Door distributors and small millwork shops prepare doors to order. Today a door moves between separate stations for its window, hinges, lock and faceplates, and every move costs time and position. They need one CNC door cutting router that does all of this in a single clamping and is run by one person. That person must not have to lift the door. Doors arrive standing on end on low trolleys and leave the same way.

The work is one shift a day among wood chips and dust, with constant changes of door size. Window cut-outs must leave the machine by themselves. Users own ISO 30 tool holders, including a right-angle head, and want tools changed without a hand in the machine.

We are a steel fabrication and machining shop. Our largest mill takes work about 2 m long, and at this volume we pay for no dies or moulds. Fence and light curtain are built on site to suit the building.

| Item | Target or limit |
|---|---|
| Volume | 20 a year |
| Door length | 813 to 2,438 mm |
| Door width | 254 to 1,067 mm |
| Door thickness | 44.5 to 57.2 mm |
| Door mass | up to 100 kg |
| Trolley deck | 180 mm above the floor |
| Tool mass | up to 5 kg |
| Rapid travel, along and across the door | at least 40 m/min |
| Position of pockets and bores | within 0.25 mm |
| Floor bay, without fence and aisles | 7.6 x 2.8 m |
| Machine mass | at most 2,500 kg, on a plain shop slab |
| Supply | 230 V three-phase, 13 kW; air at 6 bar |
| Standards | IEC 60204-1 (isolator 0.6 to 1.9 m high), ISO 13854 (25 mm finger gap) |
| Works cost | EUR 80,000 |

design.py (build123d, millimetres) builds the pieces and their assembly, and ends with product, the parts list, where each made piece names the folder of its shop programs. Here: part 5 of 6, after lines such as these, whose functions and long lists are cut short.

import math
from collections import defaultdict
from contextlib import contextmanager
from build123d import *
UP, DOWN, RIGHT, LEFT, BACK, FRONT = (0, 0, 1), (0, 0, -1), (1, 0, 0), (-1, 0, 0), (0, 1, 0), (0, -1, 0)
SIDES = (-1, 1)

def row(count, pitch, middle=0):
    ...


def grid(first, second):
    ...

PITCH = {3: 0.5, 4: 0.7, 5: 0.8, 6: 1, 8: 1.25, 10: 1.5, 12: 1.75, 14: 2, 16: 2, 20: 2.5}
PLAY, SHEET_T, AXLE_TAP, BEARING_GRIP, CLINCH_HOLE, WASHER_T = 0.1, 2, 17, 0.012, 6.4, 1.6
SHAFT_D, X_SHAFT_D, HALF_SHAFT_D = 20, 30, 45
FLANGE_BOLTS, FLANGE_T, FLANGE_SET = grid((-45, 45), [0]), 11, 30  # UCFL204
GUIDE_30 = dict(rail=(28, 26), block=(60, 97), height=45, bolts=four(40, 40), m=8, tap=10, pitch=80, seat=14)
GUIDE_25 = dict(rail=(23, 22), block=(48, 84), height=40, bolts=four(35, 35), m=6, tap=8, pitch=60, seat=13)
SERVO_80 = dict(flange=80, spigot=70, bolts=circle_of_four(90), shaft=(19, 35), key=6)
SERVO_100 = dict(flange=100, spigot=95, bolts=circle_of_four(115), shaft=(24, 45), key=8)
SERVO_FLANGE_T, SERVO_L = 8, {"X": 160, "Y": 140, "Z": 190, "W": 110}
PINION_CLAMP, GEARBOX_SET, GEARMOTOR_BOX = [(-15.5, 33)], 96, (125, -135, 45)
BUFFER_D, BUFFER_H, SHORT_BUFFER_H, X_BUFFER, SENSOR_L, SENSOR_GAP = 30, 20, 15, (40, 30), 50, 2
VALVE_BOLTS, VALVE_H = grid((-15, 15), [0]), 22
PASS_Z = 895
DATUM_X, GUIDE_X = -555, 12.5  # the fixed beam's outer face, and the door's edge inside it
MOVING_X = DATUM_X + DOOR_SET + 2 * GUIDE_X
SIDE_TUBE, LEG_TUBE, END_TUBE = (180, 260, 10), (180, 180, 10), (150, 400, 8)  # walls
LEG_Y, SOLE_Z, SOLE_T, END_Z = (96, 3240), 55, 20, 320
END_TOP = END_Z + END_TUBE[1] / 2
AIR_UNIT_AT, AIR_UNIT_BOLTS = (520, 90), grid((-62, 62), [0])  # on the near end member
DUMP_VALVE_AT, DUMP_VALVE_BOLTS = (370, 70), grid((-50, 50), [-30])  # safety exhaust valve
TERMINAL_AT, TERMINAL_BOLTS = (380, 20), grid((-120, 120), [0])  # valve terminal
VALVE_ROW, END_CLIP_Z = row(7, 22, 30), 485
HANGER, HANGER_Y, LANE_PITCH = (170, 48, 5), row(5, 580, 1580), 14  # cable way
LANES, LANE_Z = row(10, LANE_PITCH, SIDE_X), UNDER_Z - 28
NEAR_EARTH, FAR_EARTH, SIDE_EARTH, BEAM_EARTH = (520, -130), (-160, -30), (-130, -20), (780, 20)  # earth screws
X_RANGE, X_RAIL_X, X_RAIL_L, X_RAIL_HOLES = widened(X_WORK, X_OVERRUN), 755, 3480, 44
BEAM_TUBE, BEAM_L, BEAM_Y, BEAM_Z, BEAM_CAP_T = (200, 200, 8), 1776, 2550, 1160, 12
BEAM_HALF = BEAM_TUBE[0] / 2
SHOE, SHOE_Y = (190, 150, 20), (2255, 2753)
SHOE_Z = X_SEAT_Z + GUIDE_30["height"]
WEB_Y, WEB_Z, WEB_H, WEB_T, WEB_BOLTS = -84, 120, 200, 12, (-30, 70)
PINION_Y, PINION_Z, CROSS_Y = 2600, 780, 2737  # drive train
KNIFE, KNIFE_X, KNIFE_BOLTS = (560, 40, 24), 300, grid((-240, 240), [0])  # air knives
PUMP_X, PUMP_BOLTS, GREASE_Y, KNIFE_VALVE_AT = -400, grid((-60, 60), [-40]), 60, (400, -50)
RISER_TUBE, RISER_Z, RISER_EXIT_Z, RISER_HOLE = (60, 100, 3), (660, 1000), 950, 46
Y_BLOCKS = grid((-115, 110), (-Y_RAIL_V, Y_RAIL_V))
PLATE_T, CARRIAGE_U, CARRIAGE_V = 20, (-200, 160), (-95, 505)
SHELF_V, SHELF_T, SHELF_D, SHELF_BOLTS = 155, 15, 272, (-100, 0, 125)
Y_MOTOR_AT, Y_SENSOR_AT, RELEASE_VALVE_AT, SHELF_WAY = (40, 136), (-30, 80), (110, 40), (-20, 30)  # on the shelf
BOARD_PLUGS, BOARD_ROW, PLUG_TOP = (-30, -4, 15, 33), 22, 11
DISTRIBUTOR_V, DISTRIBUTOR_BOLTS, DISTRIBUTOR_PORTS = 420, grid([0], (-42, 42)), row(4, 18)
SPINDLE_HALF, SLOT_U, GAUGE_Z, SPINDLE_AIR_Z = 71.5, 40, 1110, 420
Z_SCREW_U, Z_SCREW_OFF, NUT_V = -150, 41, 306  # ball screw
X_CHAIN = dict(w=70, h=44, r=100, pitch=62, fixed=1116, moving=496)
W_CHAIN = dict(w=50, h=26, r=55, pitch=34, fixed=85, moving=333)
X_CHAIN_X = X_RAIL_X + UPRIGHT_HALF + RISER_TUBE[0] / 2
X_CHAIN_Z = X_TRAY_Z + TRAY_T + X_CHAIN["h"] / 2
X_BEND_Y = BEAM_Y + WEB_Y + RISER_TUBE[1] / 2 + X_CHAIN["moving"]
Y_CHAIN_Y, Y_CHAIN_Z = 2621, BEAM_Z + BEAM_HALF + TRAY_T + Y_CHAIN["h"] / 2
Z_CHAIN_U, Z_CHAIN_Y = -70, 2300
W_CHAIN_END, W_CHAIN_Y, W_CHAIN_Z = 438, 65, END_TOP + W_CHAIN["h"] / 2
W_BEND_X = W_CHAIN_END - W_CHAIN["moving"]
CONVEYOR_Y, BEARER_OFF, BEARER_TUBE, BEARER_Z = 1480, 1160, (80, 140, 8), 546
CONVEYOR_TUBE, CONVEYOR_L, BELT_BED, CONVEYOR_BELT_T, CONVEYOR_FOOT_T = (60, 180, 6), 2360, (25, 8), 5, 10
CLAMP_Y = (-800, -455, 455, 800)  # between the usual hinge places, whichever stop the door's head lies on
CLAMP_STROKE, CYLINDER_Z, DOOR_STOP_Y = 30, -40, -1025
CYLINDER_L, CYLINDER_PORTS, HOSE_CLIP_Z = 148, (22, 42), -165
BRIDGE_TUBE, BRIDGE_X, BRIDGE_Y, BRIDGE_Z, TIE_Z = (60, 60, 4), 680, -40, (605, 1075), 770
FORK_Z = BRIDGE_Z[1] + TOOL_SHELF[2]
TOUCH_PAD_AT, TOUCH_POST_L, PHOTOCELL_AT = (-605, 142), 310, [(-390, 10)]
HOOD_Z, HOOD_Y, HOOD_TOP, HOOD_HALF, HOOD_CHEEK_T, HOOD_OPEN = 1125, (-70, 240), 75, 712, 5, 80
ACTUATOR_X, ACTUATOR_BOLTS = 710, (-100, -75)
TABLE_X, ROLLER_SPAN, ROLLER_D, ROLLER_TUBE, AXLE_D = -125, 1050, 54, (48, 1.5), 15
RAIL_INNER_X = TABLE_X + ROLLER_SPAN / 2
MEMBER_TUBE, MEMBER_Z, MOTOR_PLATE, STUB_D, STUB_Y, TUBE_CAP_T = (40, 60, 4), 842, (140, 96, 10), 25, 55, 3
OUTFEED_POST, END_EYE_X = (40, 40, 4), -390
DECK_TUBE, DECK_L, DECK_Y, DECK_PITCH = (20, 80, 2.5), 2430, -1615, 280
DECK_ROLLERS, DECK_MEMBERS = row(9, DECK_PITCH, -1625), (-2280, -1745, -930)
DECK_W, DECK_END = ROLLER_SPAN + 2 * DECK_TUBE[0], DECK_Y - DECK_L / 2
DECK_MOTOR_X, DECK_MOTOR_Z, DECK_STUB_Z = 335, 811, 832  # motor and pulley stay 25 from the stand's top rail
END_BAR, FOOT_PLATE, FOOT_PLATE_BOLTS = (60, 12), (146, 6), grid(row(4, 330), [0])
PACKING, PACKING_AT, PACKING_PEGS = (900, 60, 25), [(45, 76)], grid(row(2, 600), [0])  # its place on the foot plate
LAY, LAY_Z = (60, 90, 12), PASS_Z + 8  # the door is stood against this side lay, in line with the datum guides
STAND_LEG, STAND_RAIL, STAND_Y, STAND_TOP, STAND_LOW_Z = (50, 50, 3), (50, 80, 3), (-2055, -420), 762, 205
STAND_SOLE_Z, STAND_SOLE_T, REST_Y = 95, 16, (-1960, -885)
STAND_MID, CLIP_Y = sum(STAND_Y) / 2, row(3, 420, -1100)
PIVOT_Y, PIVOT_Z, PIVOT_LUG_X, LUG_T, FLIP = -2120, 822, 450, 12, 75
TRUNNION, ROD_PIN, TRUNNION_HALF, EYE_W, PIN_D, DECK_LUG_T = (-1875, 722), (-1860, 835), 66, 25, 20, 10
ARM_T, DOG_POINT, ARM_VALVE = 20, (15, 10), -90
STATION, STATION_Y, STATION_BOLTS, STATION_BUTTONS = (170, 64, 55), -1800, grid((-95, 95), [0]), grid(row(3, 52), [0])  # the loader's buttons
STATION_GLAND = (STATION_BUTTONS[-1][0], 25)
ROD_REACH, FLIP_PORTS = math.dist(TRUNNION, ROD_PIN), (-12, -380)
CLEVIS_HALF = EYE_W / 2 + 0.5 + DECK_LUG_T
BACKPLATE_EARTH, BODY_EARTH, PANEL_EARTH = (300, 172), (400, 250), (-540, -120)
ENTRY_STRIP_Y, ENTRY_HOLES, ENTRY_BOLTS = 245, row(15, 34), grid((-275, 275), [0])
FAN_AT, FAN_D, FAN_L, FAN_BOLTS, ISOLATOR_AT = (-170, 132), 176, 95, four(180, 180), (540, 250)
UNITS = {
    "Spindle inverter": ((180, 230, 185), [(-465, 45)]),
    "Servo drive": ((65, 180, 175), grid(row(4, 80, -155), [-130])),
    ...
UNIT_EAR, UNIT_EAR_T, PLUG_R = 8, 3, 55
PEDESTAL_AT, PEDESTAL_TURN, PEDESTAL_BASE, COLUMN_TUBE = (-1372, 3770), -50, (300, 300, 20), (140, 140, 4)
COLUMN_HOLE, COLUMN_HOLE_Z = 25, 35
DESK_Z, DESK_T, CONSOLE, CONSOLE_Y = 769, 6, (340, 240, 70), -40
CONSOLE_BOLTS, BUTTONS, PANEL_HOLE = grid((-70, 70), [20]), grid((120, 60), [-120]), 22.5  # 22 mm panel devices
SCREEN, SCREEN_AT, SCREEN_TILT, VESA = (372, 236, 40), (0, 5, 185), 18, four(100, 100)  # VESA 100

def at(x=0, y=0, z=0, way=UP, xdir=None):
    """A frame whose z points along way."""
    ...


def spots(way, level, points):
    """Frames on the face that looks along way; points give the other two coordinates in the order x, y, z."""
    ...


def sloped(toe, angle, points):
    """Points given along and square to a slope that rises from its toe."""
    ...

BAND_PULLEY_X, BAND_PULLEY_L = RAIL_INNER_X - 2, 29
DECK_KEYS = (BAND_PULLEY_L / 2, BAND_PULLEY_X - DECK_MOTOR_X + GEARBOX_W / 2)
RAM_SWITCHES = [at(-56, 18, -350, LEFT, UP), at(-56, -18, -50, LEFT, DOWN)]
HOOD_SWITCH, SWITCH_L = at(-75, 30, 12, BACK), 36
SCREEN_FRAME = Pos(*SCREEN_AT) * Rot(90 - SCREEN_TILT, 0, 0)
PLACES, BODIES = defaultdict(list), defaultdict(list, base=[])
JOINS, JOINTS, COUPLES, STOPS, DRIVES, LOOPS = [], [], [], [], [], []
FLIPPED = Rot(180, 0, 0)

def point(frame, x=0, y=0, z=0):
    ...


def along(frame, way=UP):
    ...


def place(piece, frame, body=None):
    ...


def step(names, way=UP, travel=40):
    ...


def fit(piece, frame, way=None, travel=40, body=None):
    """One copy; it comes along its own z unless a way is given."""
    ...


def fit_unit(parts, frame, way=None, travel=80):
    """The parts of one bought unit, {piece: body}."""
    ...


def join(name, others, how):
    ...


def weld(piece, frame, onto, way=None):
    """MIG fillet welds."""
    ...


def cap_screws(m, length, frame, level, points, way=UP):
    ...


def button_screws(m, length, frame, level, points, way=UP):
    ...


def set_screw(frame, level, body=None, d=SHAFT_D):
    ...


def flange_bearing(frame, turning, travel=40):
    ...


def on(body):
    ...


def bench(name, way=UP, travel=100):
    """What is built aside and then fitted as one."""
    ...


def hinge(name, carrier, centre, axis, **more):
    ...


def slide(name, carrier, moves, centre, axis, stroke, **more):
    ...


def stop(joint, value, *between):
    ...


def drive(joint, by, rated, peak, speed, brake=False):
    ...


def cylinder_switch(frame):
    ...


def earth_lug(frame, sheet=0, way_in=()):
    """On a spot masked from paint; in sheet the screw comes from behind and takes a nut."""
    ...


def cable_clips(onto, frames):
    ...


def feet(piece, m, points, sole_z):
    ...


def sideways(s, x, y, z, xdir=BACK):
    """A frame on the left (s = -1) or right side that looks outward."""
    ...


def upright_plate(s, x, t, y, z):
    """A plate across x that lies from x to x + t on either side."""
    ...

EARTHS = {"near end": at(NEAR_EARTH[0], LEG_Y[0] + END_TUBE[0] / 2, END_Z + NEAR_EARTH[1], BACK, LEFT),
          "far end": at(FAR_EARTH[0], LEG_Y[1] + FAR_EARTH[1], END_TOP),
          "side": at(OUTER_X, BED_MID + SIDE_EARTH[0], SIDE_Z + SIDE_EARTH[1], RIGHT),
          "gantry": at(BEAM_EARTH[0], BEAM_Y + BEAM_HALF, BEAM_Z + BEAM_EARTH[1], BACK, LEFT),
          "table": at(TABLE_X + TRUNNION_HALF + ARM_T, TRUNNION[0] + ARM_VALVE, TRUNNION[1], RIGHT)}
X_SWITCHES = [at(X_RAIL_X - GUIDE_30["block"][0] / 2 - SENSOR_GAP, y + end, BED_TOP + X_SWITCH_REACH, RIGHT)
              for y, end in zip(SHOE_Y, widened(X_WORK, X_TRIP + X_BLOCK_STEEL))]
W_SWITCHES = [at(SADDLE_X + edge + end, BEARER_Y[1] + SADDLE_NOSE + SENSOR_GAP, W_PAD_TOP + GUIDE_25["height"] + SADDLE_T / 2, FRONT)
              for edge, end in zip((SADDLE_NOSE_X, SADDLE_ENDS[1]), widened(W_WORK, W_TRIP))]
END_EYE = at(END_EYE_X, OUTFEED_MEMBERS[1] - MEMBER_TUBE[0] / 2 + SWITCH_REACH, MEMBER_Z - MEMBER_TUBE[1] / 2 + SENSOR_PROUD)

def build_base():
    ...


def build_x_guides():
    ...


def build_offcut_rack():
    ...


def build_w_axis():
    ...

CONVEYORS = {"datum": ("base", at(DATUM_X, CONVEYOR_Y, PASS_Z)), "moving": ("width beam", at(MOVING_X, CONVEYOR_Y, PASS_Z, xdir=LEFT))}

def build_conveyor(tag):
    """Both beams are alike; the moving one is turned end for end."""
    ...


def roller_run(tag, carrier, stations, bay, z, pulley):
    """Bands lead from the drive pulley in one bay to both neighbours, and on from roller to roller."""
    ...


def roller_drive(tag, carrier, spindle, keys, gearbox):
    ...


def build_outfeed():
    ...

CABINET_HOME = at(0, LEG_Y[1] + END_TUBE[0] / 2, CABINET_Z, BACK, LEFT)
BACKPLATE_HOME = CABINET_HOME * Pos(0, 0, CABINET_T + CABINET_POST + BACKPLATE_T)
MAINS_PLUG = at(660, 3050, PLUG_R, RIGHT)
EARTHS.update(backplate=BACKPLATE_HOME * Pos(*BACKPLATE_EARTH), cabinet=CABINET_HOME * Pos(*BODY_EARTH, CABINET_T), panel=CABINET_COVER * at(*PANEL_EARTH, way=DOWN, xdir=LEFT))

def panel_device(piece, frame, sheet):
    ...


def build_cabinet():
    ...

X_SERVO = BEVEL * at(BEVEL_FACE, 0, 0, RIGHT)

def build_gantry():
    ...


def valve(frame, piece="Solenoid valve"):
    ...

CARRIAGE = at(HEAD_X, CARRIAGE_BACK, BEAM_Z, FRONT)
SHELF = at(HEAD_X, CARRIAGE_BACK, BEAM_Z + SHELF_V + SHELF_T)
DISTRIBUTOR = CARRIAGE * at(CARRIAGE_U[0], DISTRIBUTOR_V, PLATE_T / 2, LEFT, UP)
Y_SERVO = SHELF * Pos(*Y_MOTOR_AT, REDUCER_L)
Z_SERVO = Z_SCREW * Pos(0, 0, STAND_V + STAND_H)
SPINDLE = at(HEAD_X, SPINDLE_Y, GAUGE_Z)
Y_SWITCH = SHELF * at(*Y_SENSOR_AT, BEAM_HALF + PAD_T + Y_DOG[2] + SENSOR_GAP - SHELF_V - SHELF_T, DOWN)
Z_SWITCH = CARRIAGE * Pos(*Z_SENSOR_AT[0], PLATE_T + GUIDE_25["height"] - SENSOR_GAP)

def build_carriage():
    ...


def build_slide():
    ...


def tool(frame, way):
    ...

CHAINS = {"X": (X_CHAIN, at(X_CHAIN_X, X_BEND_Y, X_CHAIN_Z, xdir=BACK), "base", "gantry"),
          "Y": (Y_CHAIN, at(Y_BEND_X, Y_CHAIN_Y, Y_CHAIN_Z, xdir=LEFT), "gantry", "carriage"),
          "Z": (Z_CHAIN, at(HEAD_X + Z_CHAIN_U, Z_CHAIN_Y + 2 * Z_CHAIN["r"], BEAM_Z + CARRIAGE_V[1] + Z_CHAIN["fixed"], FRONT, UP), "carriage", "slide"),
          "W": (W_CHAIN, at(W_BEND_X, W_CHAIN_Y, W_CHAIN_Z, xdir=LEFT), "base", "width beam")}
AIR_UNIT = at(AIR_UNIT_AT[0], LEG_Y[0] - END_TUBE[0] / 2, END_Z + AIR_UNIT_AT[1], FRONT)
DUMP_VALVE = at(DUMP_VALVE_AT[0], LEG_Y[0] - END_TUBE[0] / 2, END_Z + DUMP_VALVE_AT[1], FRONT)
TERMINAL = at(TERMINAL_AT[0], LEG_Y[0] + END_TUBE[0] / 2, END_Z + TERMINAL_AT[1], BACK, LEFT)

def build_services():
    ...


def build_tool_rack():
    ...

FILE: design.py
FLIP_CYLINDER = at(TABLE_X, *TRUNNION, (0, ROD_PIN[0] - TRUNNION[0], ROD_PIN[1] - TRUNNION[1]), RIGHT)
FLIP_VALVE = at(TABLE_X - TRUNNION_HALF - ARM_T, TRUNNION[0] + ARM_VALVE, TRUNNION[1], LEFT, FRONT)
BUTTON_BOX = at(RAIL_INNER_X + STAND_RAIL[0] / 2, STATION_Y, STAND_TOP - STAND_RAIL[1] / 2, RIGHT)
DECK_GEARBOX = at(DECK_MOTOR_X, sum(DECK_ROLLERS[4:6]) / 2, DECK_MOTOR_Z, LEFT, DOWN)

def build_table():
    home, half, top_z = Pos(TABLE_X, 0, 0), ROLLER_SPAN / 2, STAND_TOP - STAND_RAIL[1] / 2
    bearings = [home * sideways(s, PIVOT_LUG_X + LUG_T, PIVOT_Y, PIVOT_Z, (0, 0, s)) for s in SIDES]
    with bench("table stand"):
        cross = {}
        for s in SIDES:
            legs = []
            for y in STAND_Y:
                frame = home * at(s * half, y, STAND_SOLE_Z + STAND_SOLE_T)
                legs.append(weld("Stand leg", frame, cross.get(y, []) + (rails if legs else []), BACK if legs else RIGHT))
                if len(legs) == 1:
                    rails = [weld(piece, home * at(s * half, STAND_MID, z), legs, BACK) for piece, z in (("Stand top rail", top_z), ("Stand low rail", STAND_LOW_Z))]
                weld("Stand cap", home * at(s * half, y, STAND_TOP - TUBE_CAP_T), legs[-1:])
                weld("Stand sole", home * at(s * half, y, STAND_SOLE_Z), legs[-1:], DOWN)
                if s < 0:
                    cross[y] = [weld("Stand cross rail", home * at(0, y, z), legs[-1:], RIGHT) for z in (top_z, STAND_LOW_Z)]
        header = cross[STAND_Y[0]][:1]
        for s in SIDES:
            weld("Pivot lug", home * upright_plate(s, PIVOT_LUG_X, LUG_T, PIVOT_Y, PIVOT_Z), header, UP)
            weld("Trunnion arm", home * upright_plate(s, TRUNNION_HALF, ARM_T, *TRUNNION), header, BACK)
        feet("Table foot", 16, grid(row(2, ROLLER_SPAN, TABLE_X), STAND_Y), STAND_SOLE_Z)
    rests = step([place("Deck rest", home * at(s * half, y, STAND_TOP)) for s in SIDES for y in REST_Y], UP, 10)
    for frame in bearings:
        flange_bearing(frame, "deck")
    valve(FLIP_VALVE, "Flip valve")
    earth_lug(EARTHS["table"])
    with bench("loader's buttons", RIGHT):
        fit("Button box", BUTTON_BOX)
        for piece, spot in zip(("Start button", "Start button", "Stop button"), STATION_BUTTONS):
            panel_device(piece, BUTTON_BOX * Pos(*spot, STATION[2]), 3)
    button_screws(4, 10, BUTTON_BOX, 4, STATION_BOLTS)
    cable_clips("Stand top rail-1", [home * at(STAND_RAIL[0] / 2 - half, y, 705, RIGHT, UP) for y in CLIP_Y])
    cable_clips("Stand top rail-2", [home * at(half, y, STAND_TOP - STAND_RAIL[1], DOWN) for y in CLIP_Y])
    ram = fit_unit({"Flip cylinder": "flip barrel", "Flip cylinder rod": "flip rod"}, FLIP_CYLINDER, BACK, 120)
    with on("flip barrel"):
        for spot in RAM_SWITCHES:
            cylinder_switch(FLIP_CYLINDER * spot)
    for s in SIDES:
        fit("Pivot screw", home * sideways(s, TRUNNION_HALF + ARM_T, *TRUNNION))
    y = point(DECK_GEARBOX)[1]
    with on("deck"):
        with bench("deck", UP, 200):
            left = fit("Deck rail", home * at(-half - DECK_TUBE[0] / 2, DECK_Y, MEMBER_Z))
            members = [weld("Cross member", home * at(0, station, MEMBER_Z), [left], RIGHT) for station in DECK_MEMBERS]
            bar = weld("Deck end bar", home * at(0, DECK_END + END_BAR[1], MEMBER_Z, FRONT), [left], RIGHT)
            right = weld("Deck rail", home * at(half + DECK_TUBE[0] / 2, DECK_Y, MEMBER_Z), [*members, bar], RIGHT)
            for s, rail, frame in zip(SIDES, (left, right), PLACES["Deck rail"]):
                weld("Deck rail cap", frame * at(0, DECK_L / 2, 0, BACK), [rail])
                weld("Deck lug", home * upright_plate(s, CLEVIS_HALF - DECK_LUG_T, DECK_LUG_T, *ROD_PIN), members[1:2], FRONT)
            stubs = [weld("Deck stub", at(RAIL_INNER_X, y + s * STUB_Y, DECK_STUB_Z, LEFT), [right]) for s in SIDES]
            weld("Gearmotor plate", at(DECK_MOTOR_X, y, DECK_MOTOR_Z, RIGHT), stubs, LEFT)
            cable_clips(members[1], [at(RAIL_INNER_X - 32, DECK_MEMBERS[1], MEMBER_Z - MEMBER_TUBE[1] / 2, DOWN)])
            pulley = roller_drive("deck", "deck", at(BAND_PULLEY_X, y, DECK_MOTOR_Z, LEFT, DOWN), DECK_KEYS, DECK_GEARBOX)
        fit("Pivot shaft", home * at(0, PIVOT_Y, PIVOT_Z, RIGHT), travel=DECK_W + 10)
        cap_screws(6, 30, home, MEMBER_Z - DECK_TUBE[1] / 2, grid(row(2, DECK_W - DECK_TUBE[0]), [PIVOT_Y]), DOWN)
        for frame in bearings:
            set_screw(frame, FLANGE_SET)
        pin = home * at(-CLEVIS_HALF, *ROD_PIN, RIGHT, DOWN)
        fit("Clevis pin", pin, LEFT, 60)
        join(fit("Retaining ring", pin * Pos(0, 0, 2 * CLEVIS_HALF + 0.25), travel=15), ["Clevis pin-1"], "snap")
        roller_run("deck", "deck", DECK_ROLLERS, 5, DECK_MOTOR_Z, pulley)
        plate = home * at(0, DECK_END, MEMBER_Z, FRONT)
        with bench("foot plate", FRONT):
            weld("Side lay", at(DATUM_X + GUIDE_X, DECK_END, LAY_Z), [fit("Foot plate", plate)], BACK)
        button_screws(8, 16, plate, FOOT_PLATE[1], FOOT_PLATE_BOLTS)
    shelf = at(RAIL_INNER_X, STAND_MID, STAND_LOW_Z + STAND_RAIL[1] / 2, xdir=BACK)
    with bench("packing bar", RIGHT):  # lies on the stand's right low rail until a door leaves
        packing = fit("Packing bar", shelf)
        for peg in PACKING_PEGS:
            join(fit("Dowel 10x35", shelf * Pos(*peg, 0)), [packing], "press")
    join(packing, ["Stand low rail-2"], "rests")
    hinge("flip", "base", (TABLE_X, PIVOT_Y, PIVOT_Z), RIGHT, moves="deck", range=[0, FLIP])
    hinge("flip barrel", "base", point(FLIP_CYLINDER), RIGHT)
    slide("flip rod", "flip barrel", "flip rod", point(FLIP_CYLINDER), along(FLIP_CYLINDER), (-5, 295))
    LOOPS.append({"between": ["flip rod", "deck"], "at": [TABLE_X, *ROD_PIN], "axis": RIGHT})
    stop("flip", 0, left, rests[0])
    drive("flip", ram, 1085, 1085, 20)  # 100 mm bore at 6 bar on a 256 mm arm at 90 %; deck and a 100 kg door on the packing bar ask 795 N m


PEDESTAL = Pos(*PEDESTAL_AT) * Rot(0, 0, PEDESTAL_TURN)
CONSOLE_TOP = PEDESTAL * Pos(0, 0, DESK_Z + DESK_T + CONSOLE[2])


def build_pedestal():
    desk_top = PEDESTAL * Pos(0, 0, DESK_Z + DESK_T)
    with bench("pedestal"):
        foot = fit("Pedestal base", PEDESTAL)
        column = weld("Pedestal column", PEDESTAL * Pos(0, 0, PEDESTAL_BASE[2]), [foot])
        desk = weld("Desk", PEDESTAL * Pos(0, 0, DESK_Z), [column])
        join(fit("Column grommet", PEDESTAL * at(0, COLUMN_TUBE[1] / 2, PEDESTAL_BASE[2] + COLUMN_HOLE_Z, BACK)), [column], "snap")
        step([place("Standoff M6x68", desk_top * Pos(*spot)) for spot in CONSOLE_BOLTS], UP, 8)
        with bench("console"):
            fit("Console", CONSOLE_TOP * FLIPPED)
            for piece, spot in zip(("Stop button", "Start button"), BUTTONS):
                panel_device(piece, CONSOLE_TOP * Pos(*spot), SHEET_T)
        fit("Screen stand", CONSOLE_TOP)
        button_screws(6, 20, CONSOLE_TOP, 8, CONSOLE_BOLTS)
        fit_unit({"Screen": None, "Screen glass": None}, CONSOLE_TOP * SCREEN_FRAME)
        button_screws(4, 10, CONSOLE_TOP * SCREEN_FRAME, -4, VESA, DOWN)
        join(fit("Mouse", desk_top * Pos(CONSOLE[0] / 2 + 70, -80)), [desk], "rests")


def build():
    build_base()
    build_x_guides()
    build_w_axis()
    build_offcut_rack()
    for tag in CONVEYORS:
        build_conveyor(tag)
    build_cabinet()
    build_outfeed()
    with on("gantry"):
        build_gantry()
    with on("carriage"):
        build_carriage()
        build_slide()
    with on("spindle"):
        join(tool(SPINDLE, DOWN), ["Spindle rotor-1"], "snap")  # a spring drawbar grips the stud, and air releases it
    build_services()
    build_tool_rack()
    build_table()
    build_pedestal()
    fit("Mains plug", MAINS_PLUG)


# ---------------------------------------------------------------- cables and hoses

CABLES = []
POWER, SIGNAL, HOSE, EARTH, GREASE = "black rubber", "dark grey rubber", "#b01830 rubber", "#6aa028 rubber", "white plastic"
BEND_RADII = 3.6


def cable(d, finish, *route):
    """A route lists corners; a body's name or a bend radius (0: the usual one) holds for the corners after it."""
    body, radius, corners = "base", 0, []
    for item in route:
        if isinstance(item, str):
            body = item
        elif isinstance(item, int):
            radius = item
        else:
            corners.append((body, Vector(*item), radius or BEND_RADII * d))
    legs = [b[1] - a[1] for a, b in zip(corners, corners[1:])]
    wanted = [0] + [r * math.tan(math.radians(a.get_angle(b)) / 2) for (_, _, r), a, b in zip(corners[1:], legs, legs[1:])] + [0]
    room = [min(1, (leg.length - 0.5) / (a + b or 1)) for leg, a, b in zip(legs, wanted, wanted[1:])]
    stations = []
    for k, (body, corner, _) in enumerate(corners):
        before, after = legs[max(k - 1, 0)].normalized(), legs[min(k, len(legs) - 1)].normalized()
        reach = wanted[k] * min(room[max(k - 1, 0):k + 1])
        for spot, way in [(corner - before * reach, before)] * (reach > 0.1) + [(corner + after * reach, after)]:
            stations.append([body, [round(c, 2) for c in spot], [round(c, 4) for c in way]])
    CABLES.append({"d": d, "finish": finish, "through": stations})


def beside(route, *offset):
    """A route that runs parallel to another, offset as given at its start."""
    corners, offset, moved = [Vector(*item) for item in route if not isinstance(item, (str, int))], Vector(*offset), []
    ways = [(b - a).normalized() for a, b in zip(corners, corners[1:])]
    for corner, before, after in zip(corners, ways[:1] + ways, ways + ways[-1:]):
        mitre = offset.dot(after) / (1 + before.dot(after))
        moved.append(tuple(corner + offset - before * mitre))
        offset -= (before + after) * mitre
    return [item if isinstance(item, (str, int)) else moved.pop(0) for item in route]


def within(frame, *corners):
    return [point(frame, *corner) for corner in corners]


def in_chain(axis, across, up=0, lead=0, tail=0):
    """From lead before a chain's fixed end to tail past its moving end."""
    chain, frame, fixed, moving = CHAINS[axis]
    r = chain["r"]
    entry = within(frame, *[(-chain["fixed"] - x, across, up) for x in sorted({lead, 0}, reverse=True)])
    bend = within(frame, (r - up, across, up), (r - up, across, 2 * r - up))
    return [fixed, *entry, moving, 2 * r, *bend, 0, point(frame, -chain["moving"] - tail, across, 2 * r - up)]


def to_servo(axis, frame, size, start):
    """Comes up beside the motor and turns back into its plug."""
    plug, end = size["flange"] / 2 + 14, SERVO_L[axis]
    return within(frame, (*start, end + 40), (0, plug, end + 40), (0, plug, end - 6))


def to_gearmotor(number):
    x, y, z = GEARMOTOR_BOX
    return within(PLACES["Gearmotor"][number - 1], (x + 32, y, z), (x, y, z))


def from_sensor(frame):
    return within(frame, (0, 0, -SENSOR_L), (0, 0, -SENSOR_L - 13))


def from_earth(spot, rise):
    return within(EARTHS[spot], (0, -18, UNIT_EAR_T), (0, -18, rise))


def leave_cabinet(unit, number, hole, shift=0, share=0):
    """From the top of a unit up to a grommet of the entry strip, and out."""
    (_, h, d), frame = UNITS[unit][0], PLACES[unit][number - 1]
    x, _, z = point(CABINET_HOME, ENTRY_HOLES[hole] + share, ENTRY_STRIP_Y)
    if unit == "Terminal block":
        start = within(frame, (shift, 20, d), (shift, 20, d + 110))
    else:
        start = within(frame, (0, h / 2, d - 22), (0, h / 2 + 30, d - 22))
    rise = [(x, start[1][1], 455)] * (unit == "Conveyor inverter")
    return [*start, *rise, (x, start[1][1], z), (x, LEG_Y[1], z)]


def under_beam(lead, lane, to_y):
    """Down from the cabinet and forward through the hangers of the right side beam."""
    (x, _, z), lane_x, y = lead[-1], LANES[-1 - lane], LEG_Y[1] - 120 - lane * LANE_PITCH
    return [*lead[:-1], (x, y, z), (x, y, LANE_Z), (lane_x, y, LANE_Z), (lane_x, to_y, LANE_Z)]


def upper_lane(lead, lane, to_y):
    """The same, on top of the cable in that lane."""
    return [(x, y, z + 9 * (z == LANE_Z)) for x, y, z in under_beam(lead, lane, to_y)]


def up_the_gantry(across, up, to_z):
    """Round into the X chain, through the riser and up behind the beam."""
    x, riser, mouth = X_CHAIN_X - across, BEAM_Y + WEB_Y, X_BEND_Y - X_CHAIN["fixed"]
    low, turn, behind = LANE_Z - 35 - up, mouth - 160 - up, BEAM_Y + BEAM_HALF + 26 - up
    return [(x, mouth, low), (x, turn, low), (x, turn, X_CHAIN_Z + up), *in_chain("X", across, up, tail=RISER_TUBE[1] / 2 + up),
            (x, riser - up, RISER_EXIT_Z + up), (x, behind, RISER_EXIT_Z + up), (x, behind, to_z)]


def wire_gantry():
    fork, top, lead = 2130, Y_CHAIN_Z, 820
    board, release, knife_valve = PLACES["Junction board"][0], PLACES["Solenoid valve"][1], PLACES["Solenoid valve"][0]
    spindle = [*under_beam(leave_cabinet("Spindle inverter", 1, 0), 0, fork), *up_the_gantry(-11, 6, top + 8), *in_chain("Y", 16, 0, lead, 80),
               point(SHELF, Z_CHAIN_U - 11, 42, 200), *in_chain("Z", 11, tail=75), *within(SPINDLE, (-81, -72, 462), (-24, -101, 402), (-18, -97.5, 362))]
    for core in row(5, 72, 144):  # three phases and earth as single cores, and the fan's pair
        (across, deep), = sloped((0, 0), core, [(5.6, 0)])
        cable(7 if core else 5, POWER, *beside(spindle, across, deep, 0))
    cable(12, POWER, *under_beam(leave_cabinet("Servo drive", 1, 1), 1, fork), *up_the_gantry(-12, -8, top - 40), (X_CHAIN_X - 60, CROSS_Y + 80, top - 40),
          *to_servo("X", X_SERVO, SERVO_100, (0, 160)))
    cable(10, POWER, *under_beam(leave_cabinet("Servo drive", 2, 2), 2, fork), *up_the_gantry(2, 8, top - 5), *in_chain("Y", -18, 0, lead, 160),
          *to_servo("Y", Y_SERVO, SERVO_80, (-80, 100)))
    cable(10, POWER, *under_beam(leave_cabinet("Servo drive", 3, 3), 3, fork), *up_the_gantry(-1, -6, top + 4), *in_chain("Y", -7, 0, lead, 50),
          *within(SHELF, (Z_SCREW_U, 234, 160), (Z_SCREW_U, 60, 280)), *to_servo("Z", Z_SERVO, SERVO_80, (0, 121)))
    cable(8, SIGNAL, *under_beam(leave_cabinet("Terminal block", 1, 4, -66), 4, fork), *up_the_gantry(12, 7, top - 13), *in_chain("Y", 3.5, 6, lead, 90),
          *within(board, (0, BOARD_ROW, 45), (0, BOARD_ROW, PLUG_TOP)))
    cable(5, SIGNAL, *under_beam(leave_cabinet("Terminal block", 1, 5, -48, -4), 5, fork), *up_the_gantry(3, -14, BEAM_Z - 10), (X_CHAIN_X - 50, BEAM_Y + BEAM_HALF + 22, BEAM_Z - 10),
          *within(knife_valve, (-44, -40, 15), (-44, -13, 15)))
    cable(5, SIGNAL, "gantry", *within(knife_valve, (-44, 13, 8), (-44, 38, 8)), *within(PLACES["Grease pump"][0], (-150, -88, 8), (-100, -25, 30), (-48, -25, 30)))
    cable(5, EARTH, *from_earth("side", 57), *up_the_gantry(-5, -14, BEAM_Z + BEAM_EARTH[1] - 18)[2:], *from_earth("gantry", 28)[::-1])
    for s in SIDES:
        x, under, low, half = s * (X_RAIL_X - 10), BEAM_Z - BEAM_HALF - 4.5, SHOE_Z - 13, GUIDE_30["block"][1] / 2
        outlet, drop = within(PLACES["Grease pump"][0], (-20 * s, -70, 35))[0], BEAM_Y + BEAM_HALF + 15
        cable(4, GREASE, "gantry", outlet, (*outlet[:2], under), (outlet[0], BEAM_Y + GREASE_Y, under), (x - 160 * s, BEAM_Y + GREASE_Y, under), (x - 110 * s, drop, under),
              (x, drop, under), (x, drop, low), (x, SHOE_Y[1] - half, low))
        cable(4, GREASE, "gantry", (x + 8 * s, SHOE_Y[1] - half, low), (x + 8 * s, SHOE_Y[0] + half, low))
    for k, ((u, v), port) in enumerate(zip(Y_BLOCKS, DISTRIBUTOR_PORTS)):
        nipple, side, deep = u - GUIDE_25["block"][1] / 2, CARRIAGE_U[0] - 8 - 4.5 * k, -13
        level, lane = 106 - 4.5 * k, nipple - 13 - 4.5 * (v < 0)
        cable(4, GREASE, "carriage", *within(DISTRIBUTOR, (0, port, VALVE_H + 8), (0, port, 45 + 4.5 * k), (0, -75, 45 + 4.5 * k)),
              *within(CARRIAGE, (side, 290, 8), (side, SHELF_V, 8), (side, level, deep), (lane, level, deep), (lane, v, deep), (nipple, v, deep)))
    cable(12, HOSE, *within(TERMINAL, (-85, -50, 21), (-85, -125, 21)), (LANES[-1], 300, LANE_Z), (LANES[-1], 1620, LANE_Z), *up_the_gantry(11, -5, BEAM_Z - 115)[1:],
          *within(knife_valve, (422, 0, 11), (30, 0, 11)))
    cable(12, HOSE, "gantry", *within(knife_valve, (0, 16, 11), (0, 66, 11), (0, 66, KNIFE[1] / 2 - BEAM_HALF)))
    cable(12, HOSE, "gantry", *[(s * (KNIFE_X - KNIFE[0] / 2), BEAM_Y, BEAM_Z - BEAM_HALF - 9) for s in SIDES])
    cable(6, HOSE, "gantry", *within(knife_valve, (22, -16, 5), (22, -110, 5), (300, -110, 5), (300, -166, 5)), *in_chain("Y", 3.5, -5, lead, 175),
          *within(release, (-135, 30, 80), (22, 0, 70), (22, 0, VALVE_H)))
    for k, (port, across) in enumerate(((-5, -5), (5, -13))):
        cable(6, HOSE, "carriage", *within(release, (port, 0, VALVE_H), (port, 0, 200 + 12 * k)), *in_chain("Z", across, -4 * k, 110 - 12 * k, 40 + 12 * k),
              *within(SPINDLE, (-82, 20, 515 - 12 * k), (-78, -125 - 9 * k, 500 - 12 * k), (24 * k - 12, -125 - 9 * k, SPINDLE_AIR_Z), (24 * k - 12, -98.5, SPINDLE_AIR_Z)))
    cable(6, SIGNAL, "carriage", *within(board, (BOARD_PLUGS[0], -BOARD_ROW, PLUG_TOP), (BOARD_PLUGS[0], -BOARD_ROW, 60)), *in_chain("Z", 1, -7, 200, 150),
          *within(SPINDLE, (-84, 40, 380), (-84, -125, 385), (18, -125, 400), (18, -97.5, 385), (18, -97.5, 362)))
    for x, start in zip(BOARD_PLUGS[1:], ([*from_sensor(Y_SWITCH)[:1], point(SHELF, *Y_SENSOR_AT, 70)],
                                         [*from_sensor(Z_SWITCH), *within(SHELF, (*SHELF_WAY, -48), (*SHELF_WAY, 55))],
                                         within(release, (-44, 0, VALVE_H + 8), (-44, 0, VALVE_H + 25)))):
        cable(4, SIGNAL, "carriage", *start, (*point(board, x, -BOARD_ROW)[:2], start[-1][2]), point(board, x, -BOARD_ROW, PLUG_TOP))


def valve_port(number, port):
    """Up from a valve of the terminal."""
    return within(TERMINAL, (VALVE_ROW[number], 50, 15 + 13 * port))[0]


def to_input(number):
    """Down into the end of the valve terminal."""
    u, v = -128 - 5 * number, 42 - 10 * number
    return within(TERMINAL, (u, 150, 20), (u, v, 20), (-110, v, 20))


def from_switch(number):
    return within(PLACES["Cylinder switch"][number - 1], (SWITCH_L, 0, 4), (SWITCH_L + 28, 0, 4))


def close_far_clamps(tee):
    """On each beam the far pair of cylinders has its own closing valve, whose other port is plugged."""
    x, (second, third) = CYLINDER_PORTS[0], (CONVEYOR_Y + y for y in CLAMP_Y[1:3])
    (u, y, z), wall = valve_port(4, 0), DATUM_X - 8
    cable(6, HOSE, (u, y, z), (u, y + 6.5, 515), (wall, y + 6.5, 515), (wall, y + 6.5, tee), (wall, second + 100, tee),
          (DATUM_X - x, second + 200, tee), (DATUM_X - x, third - 6, tee))
    (u, y, z), wall, level, across, up = valve_port(1, 0), MOVING_X + 13, PASS_Z + HOSE_CLIP_Z + 8, -3.5, -5
    cable(6, HOSE, (u, y, z), (u, y, W_CHAIN_Z + up), *in_chain("W", across, up, u - W_BEND_X - W_CHAIN["fixed"], 30),
          (W_CHAIN_END + 30, W_CHAIN_Y - across, level), (wall, 290, level), (wall, third - 200, level), (MOVING_X + x, third - 100, tee), (MOVING_X + x, third - 6, tee))


def wire_bed():
    tee = PASS_Z + CYLINDER_Z - 107
    cable(10, POWER, *under_beam(leave_cabinet("Servo drive", 4, 6), 9, 268), *to_servo("W", PLACES["W servo"][0], SERVO_80, (136, 54)))
    cable(8, SIGNAL, *under_beam(leave_cabinet("Terminal block", 1, 7, -20, 3), 7, 228), *within(TERMINAL, (-80, LANE_Z - END_Z - TERMINAL_AT[1], 57), (-80, 50, 57)))
    cable(7, POWER, *under_beam(leave_cabinet("Conveyor inverter", 1, 8), 8, 250), (450, 250, LANE_Z), (450, 250, W_CHAIN_Z), *in_chain("W", 15, lead=260, tail=24),
          (W_CHAIN_END + 24, W_CHAIN_Y - 15, 705), *to_gearmotor(2))
    lead = leave_cabinet("Conveyor inverter", 3, 11)
    cable(8, POWER, *lead, (lead[-1][0], 2940, 690), *to_gearmotor(1))
    lead = leave_cabinet("Conveyor inverter", 4, 12)
    cable(8, POWER, *lead, (lead[-1][0], 3180, 730), (520, 3180, 730), (520, 3180, 1014), *to_gearmotor(3))
    lead = leave_cabinet("Terminal block", 1, 10, 28, 4)
    cable(6, EARTH, *lead, *from_earth("far end", lead[-1][2] - END_TOP)[::-1])
    lead = leave_cabinet("Terminal block", 1, 10, 10, -4)
    cable(4, SIGNAL, *lead, (lead[-1][0], LEG_Y[1] + 60, 713), (580, LEG_Y[1] + 60, 713), (600, 3430, 713), *from_sensor(X_SWITCHES[1])[::-1])
    for port, x in enumerate(CYLINDER_PORTS):
        first, (datum, moving) = CONVEYOR_Y + CLAMP_Y[0] - 6, (DATUM_X - x, MOVING_X + x)
        for body, hose_x in (("base", datum), ("width beam", moving)):
            for a, b in zip(CLAMP_Y, CLAMP_Y[1:]):
                if port or a * b > 0:  # only the opening line joins the two pairs
                    cable(6, HOSE, body, (hose_x, CONVEYOR_Y + a + 6, tee), (hose_x, CONVEYOR_Y + b - 6, tee))
        for number, level, end in ((6, 505 - 8 * port, (datum, first)), (5, 525 - 8 * port, (DATUM_X + CONVEYOR_TUBE[0] + x, CONVEYOR_Y + DOOR_STOP_Y - 6))):
            u, y, z = valve_port(number, port)
            riser = min(end[0], DATUM_X + 68 + 8 * port)
            cable(6, HOSE, (u, y, z), (u, y, level), (riser, y, level), (riser, y, tee), (riser, 300, tee), (end[0], 380, tee), (*end, tee))
        for number, across in ((3, -14 + 7 * port), (2, 7 * port)):
            u, y, z = valve_port(number, port)
            out = [(u, y, z), (u + 9 * port, y, W_CHAIN_Z), *in_chain("W", across, lead=u + 9 * port - W_BEND_X - W_CHAIN["fixed"], tail=24)]
            if number == 3:
                cable(6, HOSE, *out, (W_CHAIN_END + 24, W_CHAIN_Y - across, tee + 8 - 8 * port), (moving, 300, tee), (moving, first, tee))
            else:
                wall, level, inner = MOVING_X + 6, PASS_Z + HOSE_CLIP_Z + 4 - 8 * port, MOVING_X - CONVEYOR_TUBE[0] - x
                cable(6, HOSE, *out, (W_CHAIN_END + 24, W_CHAIN_Y - across, level), (wall, 290, level), (wall, 2240 - 20 * port, level), (wall, 2300 - 20 * port, 690),
                      (inner, 2300 - 20 * port, 690), (inner, 2400, tee), (inner, CONVEYOR_Y - DOOR_STOP_Y - 6, tee))
        u, y, z = valve_port(0, port)
        post, level = ACTUATOR_X - 106 + 8 * port, HOOD_Z - 30
        cable(6, HOSE, (u, y, z), (u, y, 510), (post, y, 510), (post, y, 570), (post, 22, 570), (post, 22, 730 - 8 * port),
              (post + 82, 22, 730 - 8 * port), (post + 82, 22, level), (post + 82, BRIDGE_Y + 30, level))
        cable(6, HOSE, *[(s * (ACTUATOR_X - 115), BRIDGE_Y - 8 * port, FORK_Z + 4) for s in SIDES])
    close_far_clamps(tee)


def wire_sensors():
    rack = [(676, BRIDGE_Y + 36, FORK_Z + 3), (676, BRIDGE_Y + 36, 770), (580, 22, 745), (580, 22, 545), (580, 150, 545)]
    (pad_x, pad_y), eye_x, behind = TOUCH_PAD_AT, PHOTOCELL_AT[0][0], LEG_Y[0] + END_TUBE[0] / 2 + 5
    cable(4, SIGNAL, *within(PLACES["Touch pad"][0], (0, 20, 3), (0, behind - pad_y, 3)), (pad_x, behind, END_CLIP_Z), (480, behind, END_CLIP_Z), *to_input(1))
    cable(4, SIGNAL, *within(AIR_UNIT, (-25, 25, 20), (-25, 115, 20)), (535, 175, END_TOP + 5), *to_input(4))
    cable(4, SIGNAL, *from_sensor(PLACES["Photocell"][1]), (eye_x + 20, BRIDGE_Y + 42, FORK_Z + 20), (560, BRIDGE_Y + 42, FORK_Z + 20), *[(x - 6, y + 5, z) for x, y, z in rack], *to_input(6))
    cable(4, SIGNAL, from_switch(5)[0], (684, *from_switch(5)[0][1:]), *rack, *to_input(7))
    cable(4, SIGNAL, *from_sensor(X_SWITCHES[0]), (640, 10, 748), *[(x + 6, y, z - 6) for x, y, z in rack[2:]], *to_input(8))
    for number, s in zip((1, 2), SIDES):
        (*_, (x, y, z)), level = from_switch(number), END_CLIP_Z - 6 * s
        cable(4, SIGNAL, *from_switch(number), (x, y - 40, z - 12), (x, behind, z - 12), (x, behind, level), (480, behind, level), *to_input(1 + s))
    wall, level = MOVING_X + 13, PASS_Z + HOSE_CLIP_Z
    for number, s in zip((3, 4), SIDES):
        x, y, z = from_switch(number)[1]
        across, near = -3.5 + 7 * s, [(wall, y - 190, level), (wall, y - 140, 680), (x, y - 140, 680), (x, y, z - 15)] if s > 0 else [(wall, y - 40, level + 3 * s), (x, y, z - 15)]
        cable(4, SIGNAL, *to_input(4 + s)[::-1], (520 + 5 * s, 190, W_CHAIN_Z + 6), *in_chain("W", across, 5, 320 - 5 * s, 16), (W_CHAIN_END + 16, W_CHAIN_Y - across, level - 20),
              (wall, 290, level + 3 * s), *near, from_switch(number)[0])
    for s, switch in zip(SIDES, W_SWITCHES):
        lead = leave_cabinet("Terminal block", 1, 5, -36 - 3 * s, 4)
        cable(4, SIGNAL, *beside(lead, 0, 0, 2.5 * s), (point(switch)[0], 2800, 660), *from_sensor(switch)[::-1])
    lead = beside(leave_cabinet("Terminal block", 1, 10, 18, -3), 0, 0, -5)
    (x, _, _), (_, y, _) = lead[-1], point(END_EYE)
    cable(4, SIGNAL, *lead, (x - 20, LEG_Y[1] + 60, 713), (END_EYE_X, y, 713), from_sensor(END_EYE)[0])


def wire_table():
    low, (near, far), left, right = END_Z - END_TUBE[1] / 2 - 8, STAND_Y, TABLE_X - ROLLER_SPAN / 2, RAIL_INNER_X
    cable(12, HOSE, point(AIR_UNIT, -50, 0, 36), point(DUMP_VALVE, 40, AIR_UNIT_AT[1] - DUMP_VALVE_AT[1], 36))
    x, y, z = point(DUMP_VALVE, 25, -45, 15)
    cable(12, HOSE, (x, y, z), (x, y, low - 10), (430, 192, low - 10), point(TERMINAL, -50, -50, 21))
    x, y, z = point(DUMP_VALVE, 62, 62, 16)
    cable(6, SIGNAL, *upper_lane(leave_cabinet("Safety relay", 1, 7, share=-5), 7, 215), (x, 215, low - 24), (x, y, low - 24), (x, y, z), point(DUMP_VALVE, 36, 62, 16))
    run = [(right - 32, 205, low), (right - 32, far + 32, low), (right - 32, far + 32, 670), (right - 32, far - 70, 670),
           (right, far - 170, 670), (right, near + 220, 670), (right - 32, near + 130, 670), (right - 32, near + 45, 670)]
    cable(8, POWER, *under_beam(leave_cabinet("Conveyor inverter", 2, 9, share=-3), 6, 205), (LANES[3], 205, low), *run,
          "deck", (right - 32, near + 45, 802), (right - 32, DECK_MEMBERS[1] + 50, 802), (right - 110, -1560, 654), *to_gearmotor(4))
    u, level = STATION_GLAND
    cable(7, SIGNAL, *upper_lane(leave_cabinet("Terminal block", 1, 9, -5, 5), 6, 196), (LANES[3], 196, low), (right - 49, 196, low), *beside(run, -17, 0, 0)[1:3],
          (right - 49, far - 40, 660), (right + 8, far - 120, 672), (right + 8, STATION_Y + 200, 672), *within(BUTTON_BOX, (u, -80, level), (u, -11, level)))
    for (a, _), (b, _) in zip(STATION_BUTTONS, STATION_BUTTONS[1:]):
        cable(4, SIGNAL, *within(BUTTON_BOX, (a + 11, 0, level), (b - 11, 0, level)))
    for number, end in ((6, -8), (7, 8)):
        cable(4, SIGNAL, "flip barrel", *from_switch(number), "base", *within(FLIP_VALVE, (end - 40, -90, 45), (end, -8, 45), (end, -8, VALVE_H)))
    cable(6, SIGNAL, point(TERMINAL, 21, -50, 21), (right - 41, 192, low), *beside(run, -9, 0, 0)[1:], (TABLE_X + 120, near + 45, 670),
          *within(FLIP_VALVE, (60, -47, 70), (0, 0, 70), (0, 0, VALVE_H)))
    cable(5, EARTH, *from_earth("near end", 50), (right - 28, 230, low + 40), (right - 28, 190, low + 5), *beside(run, 4, 0, 5)[1:-1], (right - 60, near + 105, 682),
          (TABLE_X + 200, near + 105, 682), *from_earth("table", 50)[::-1])
    cable(10, HOSE, *within(DUMP_VALVE, (-40, 20, 45), (-95, 20, 45)), (right - 60, far + 60, 668), (right - 60, far - 60, 668), (left + 35, far - 60, 705),
          (left + 35, -1560, 705), (left + 35, -1660, 665), (left - 15, -1730, 620), (left + 10, -1850, 600), (left + 90, near + 10, 670),
          *within(FLIP_VALVE, (95, -52, 150), (20, -70, 11), (20, -16, 11)))
    for k, level in enumerate(FLIP_PORTS):
        cable(8, HOSE, *within(FLIP_VALVE, (-20 + 20 * k, -16, 11), (-20 + 20 * k, -90 - 270 * k, 11)), *[point(FLIP_VALVE, 10, -90, -67)] * (1 - k),
              "flip barrel", *within(FLIP_CYLINDER, (0, -120, level), (0, -71, level)))

def wire_pedestal():
    for s, end in zip(SIDES, ([point(CONSOLE_TOP, -4.5, 0, 30), *within(CONSOLE_TOP * SCREEN_FRAME, (0, -125, 10), (0, -88, 10))],
                              within(CONSOLE_TOP, (4.5, 0, -30), (BUTTONS[0][0], -60, -30), (BUTTONS[0][0], BUTTONS[0][1] + 11, -30)))):
        lead = leave_cabinet("Terminal block", 1, 13, 55 - 8 * s, -4.5 * s)
        x, _, z = lead[-1]
        floor = [(x - 4.5 * s, 3120, 4.2), (-560, 3400, 4.2), (-750, 3800, 4.2), point(PEDESTAL, 0, 350, 4.2)]
        cable(8, POWER, *lead[:-1], (x, 3120, z), 100, *beside(floor, -3 * s, -3.8 * s, 0), 0, *within(PEDESTAL, (4.5 * s, 170, 55), (4.5 * s, 0, 55)), *end)
    cable(4, SIGNAL, *within(CONSOLE_TOP, *[(x + 11 * s, y, -30) for s, (x, y) in zip(SIDES, BUTTONS)]))


def jumpers(d, finish, plug, *units):
    """Loops from unit to unit; plug is the lower (-1), middle or upper one."""
    for pair in zip(units, units[1:]):
        frames, sizes = [PLACES[name][number - 1] for name, number in pair], [UNITS[name][0] for name, _ in pair]
        toward = math.copysign(0.18, frames[0].position.X - frames[1].position.X)
        a, b = (point(frame, -s * toward * w, plug * h / 3, depth) for s, frame, (w, h, depth) in zip(SIDES, frames, sizes))
        front = max(a[1], b[1], BACKPLATE_HOME.position.Y + 105) + 3.7 * d + 8 * (d < 6)
        cable(d, finish, a, (a[0], front, a[2]), (b[0], front, b[2]), b)


def wire_cabinet():
    isolator, strip = PLACES["Isolator"][0], PLACES["Terminal block"][0]
    x, _, z = point(CABINET_HOME, ENTRY_HOLES[-1], ENTRY_STRIP_Y)
    cable(18, POWER, *within(MAINS_PLUG, (0, 0, 0), (0, 0, -60)), (500, 3050, 9.2), (x, 3050, 9.2), (x, 3050, z),
          point(CABINET_HOME, ENTRY_HOLES[-1], ENTRY_STRIP_Y, 130), *within(isolator, (0, 0, -140), (0, 0, -45)))
    cable(12, POWER, *within(isolator, (0, -11, -35), (0, -120, -35)), point(PLACES["Breaker"][0], 10, 30, 75))
    drives = [("Conveyor inverter", k) for k in (4, 3, 2, 1)] + [("Servo drive", k) for k in (4, 3, 2, 1)] + [("Spindle inverter", 1)]
    branch = ("Branch breakers", 1)
    jumpers(12, POWER, 1, ("Line filter", 1), ("Contactor", 2))
    jumpers(12, POWER, -1, ("Breaker", 1), ("Line filter", 1))
    jumpers(12, POWER, 1, ("Contactor", 1), drives[-1])
    jumpers(12, POWER, 0, ("Contactor", 2), ("Contactor", 1), branch)
    jumpers(8, POWER, 1, branch, *drives[3::-1])
    jumpers(8, POWER, 1, branch, *drives[7:3:-1])
    jumpers(8, POWER, -1, ("Breaker", 1), branch)
    jumpers(6, POWER, 0, branch, ("Power supply", 1))
    jumpers(8, POWER, -1, drives[-1], ("Braking resistor", 1))
    jumpers(5, SIGNAL, 0, ("Controller", 1), *drives[::-1], ("Terminal block", 1))
    jumpers(5, SIGNAL, -1, ("Controller", 1), ("Safety relay", 1), ("Power supply", 1), ("Terminal block", 1), ("Contactor", 1), ("Contactor", 2))
    cable(3, SIGNAL, *within(PLACES["Filter fan"][0], (0, 0, -FAN_L), (0, 0, -FAN_L - 190)), *within(PLACES["Controller"][0], (-77, -80, 60), (-77, -50, 60)))
    cable(6, EARTH, *from_earth("backplate", 30), point(strip, BACKPLATE_EARTH[0] - UNITS["Terminal block"][1][0][0], 30, 30))
    cable(6, EARTH, *from_earth("cabinet", 50), *within(strip, (85, 110, 30), (85, 30, 30)))
    cable(6, EARTH, *from_earth("panel", 26), *within(strip, (-560, -115, 222), (-90, -115, 222), (-90, -115, 30), (-90, -30, 30)))


def lay_cables():
    wire_cabinet()
    wire_gantry()
    wire_bed()
    wire_sensors()
    wire_table()
    wire_pedestal()


# ---------------------------------------------------------------- parts list

STEEL, SHEET, SHAFT_STEEL, ALUMINIUM, ACETAL = "mild steel S235", "steel DC01", "steel C45", "aluminium 6061-T6", "acetal (POM)"
WHITE, DARK, RED, BLACK = "#dcdcd6 paint", "#34373a paint", "#7c1a22 paint", "#17181a paint"
MADE = {
    (STEEL, WHITE): ["Left side beam", "Right side beam", "Side beam cap", "Near beam cap", "Leg", "Sole plate", "Near end member", "Far end member", "Bearer", "Switch tab", "X switch tab",
                     "Rack strip", "Screw lug", "Thrust lug", "W motor lug", "Bridge pad", "Hanger tab", "Cable hanger", "Touch post", "Shoe", "Upright plate", "Upright cap", "Beam seat",
                     "Gantry beam", "Beam cap", "Y rail pad", "Y rack pad", "Reducer pad", "Cross member", "Outfeed rail", "Outfeed rail cap", "Outfeed post",
                     "Outfeed foot", "Outfeed stub", "Gearmotor plate", "Stand leg", "Stand cap", "Stand sole", "Stand top rail", "Stand low rail",
                     "Stand cross rail", "Pivot lug", "Trunnion arm", "Deck lug", "Deck rail", "Deck rail cap", "Deck end bar", "Deck stub", "Foot plate",
                     "Side lay", "X rail pad", "W rail pad", "Pedestal base", "Pedestal column", "Desk", "Cabinet frame"],
    (STEEL, DARK): ["Offcut rack end", "Offcut rack tie", "Conveyor beam", "Belt bed", "Conveyor foot", "Drive cheek", "Idler cheek", "Upright web",
                    "Bridge post", "Bridge bar", "Bridge foot", "Entry arm", "Ball post", "Tool shelf", "Hood cheek", "Bed roller cheek", "Guide seat"],
    (STEEL, RED): ["Y stop", "Cable riser"],
    ("structural steel S355", RED): ["End stop"],
    ("structural steel S355", "#6a6d6f paint"): ["Offcut roller", "Bed roller"],
    (STEEL, "zinc steel"): ["Roller tube", "Roller axle", "Slot bar", "Backplate", "Y dog"],
    (SHEET, WHITE): ["Y chain tray", "Cabinet body", "Cabinet fan side", "Cabinet panel", "Console"],
    (SHEET, "#8b8d88 paint"): ["Carriage cover", "X chain tray"],
    (SHEET, DARK): ["Tool hood", "Tow arm", "Near screw guard", "Far screw guard"],
    (SHAFT_STEEL, "blackened steel"): ["Idler axle", "Drum shaft", "Half shaft", "Outfeed shaft", "Deck shaft", "Clevis pin"],
    (SHAFT_STEEL, "zinc steel"): ["Pivot shaft"],
    ("alloy steel 42CrMo4", "blackened steel"): ["Pinion shaft"],
    (ALUMINIUM, "aluminium"): ["Saddle", "Far saddle", "Datum block", "Drive drum", "Idler drum", "Clamp bar", "Clamp plate", "Carriage shelf", "Carriage roof"],
    (ALUMINIUM, DARK): ["Nut bracket", "Carriage plate", "Lower housing", "Upper housing", "Slide plate"],
    (ALUMINIUM, RED): ["Clamp post", "Edge guide", "Entry guide", "Head cheek", "Head cap"],
    (ALUMINIUM, BLACK): ["Motor stand", "Door stop"],
    (ACETAL, "black plastic"): ["Tool fork", "Packing bar"],
    ("TPU", "#f0561e plastic"): ["Roller sleeve"],
    ("rubber NBR", "black rubber"): ["Clamp pad"],
    ("FR4", "green plastic"): ["Junction board"],
}


def thread(frames, d, depth, male=False, pitch=None):
    return [{"male": male, "d": d, "pitch": pitch or PITCH[d], "from": point(f), "to": point(f, z=-depth)} for f in frames]


def stud(d, top, length, pitch=None):
    return thread([at(z=top)], d, length, True, pitch)


def set_threads(radius, *levels, d=SHAFT_D):
    return thread(spots(BACK, radius, grid([0], levels)), 6, radius - d / 2)


def bought(name, finish, grams, threads=(), material="steel"):
    return {"bought": name, "finish": finish, "material": material, "grams": grams, **({"threads": threads} if threads else {})}
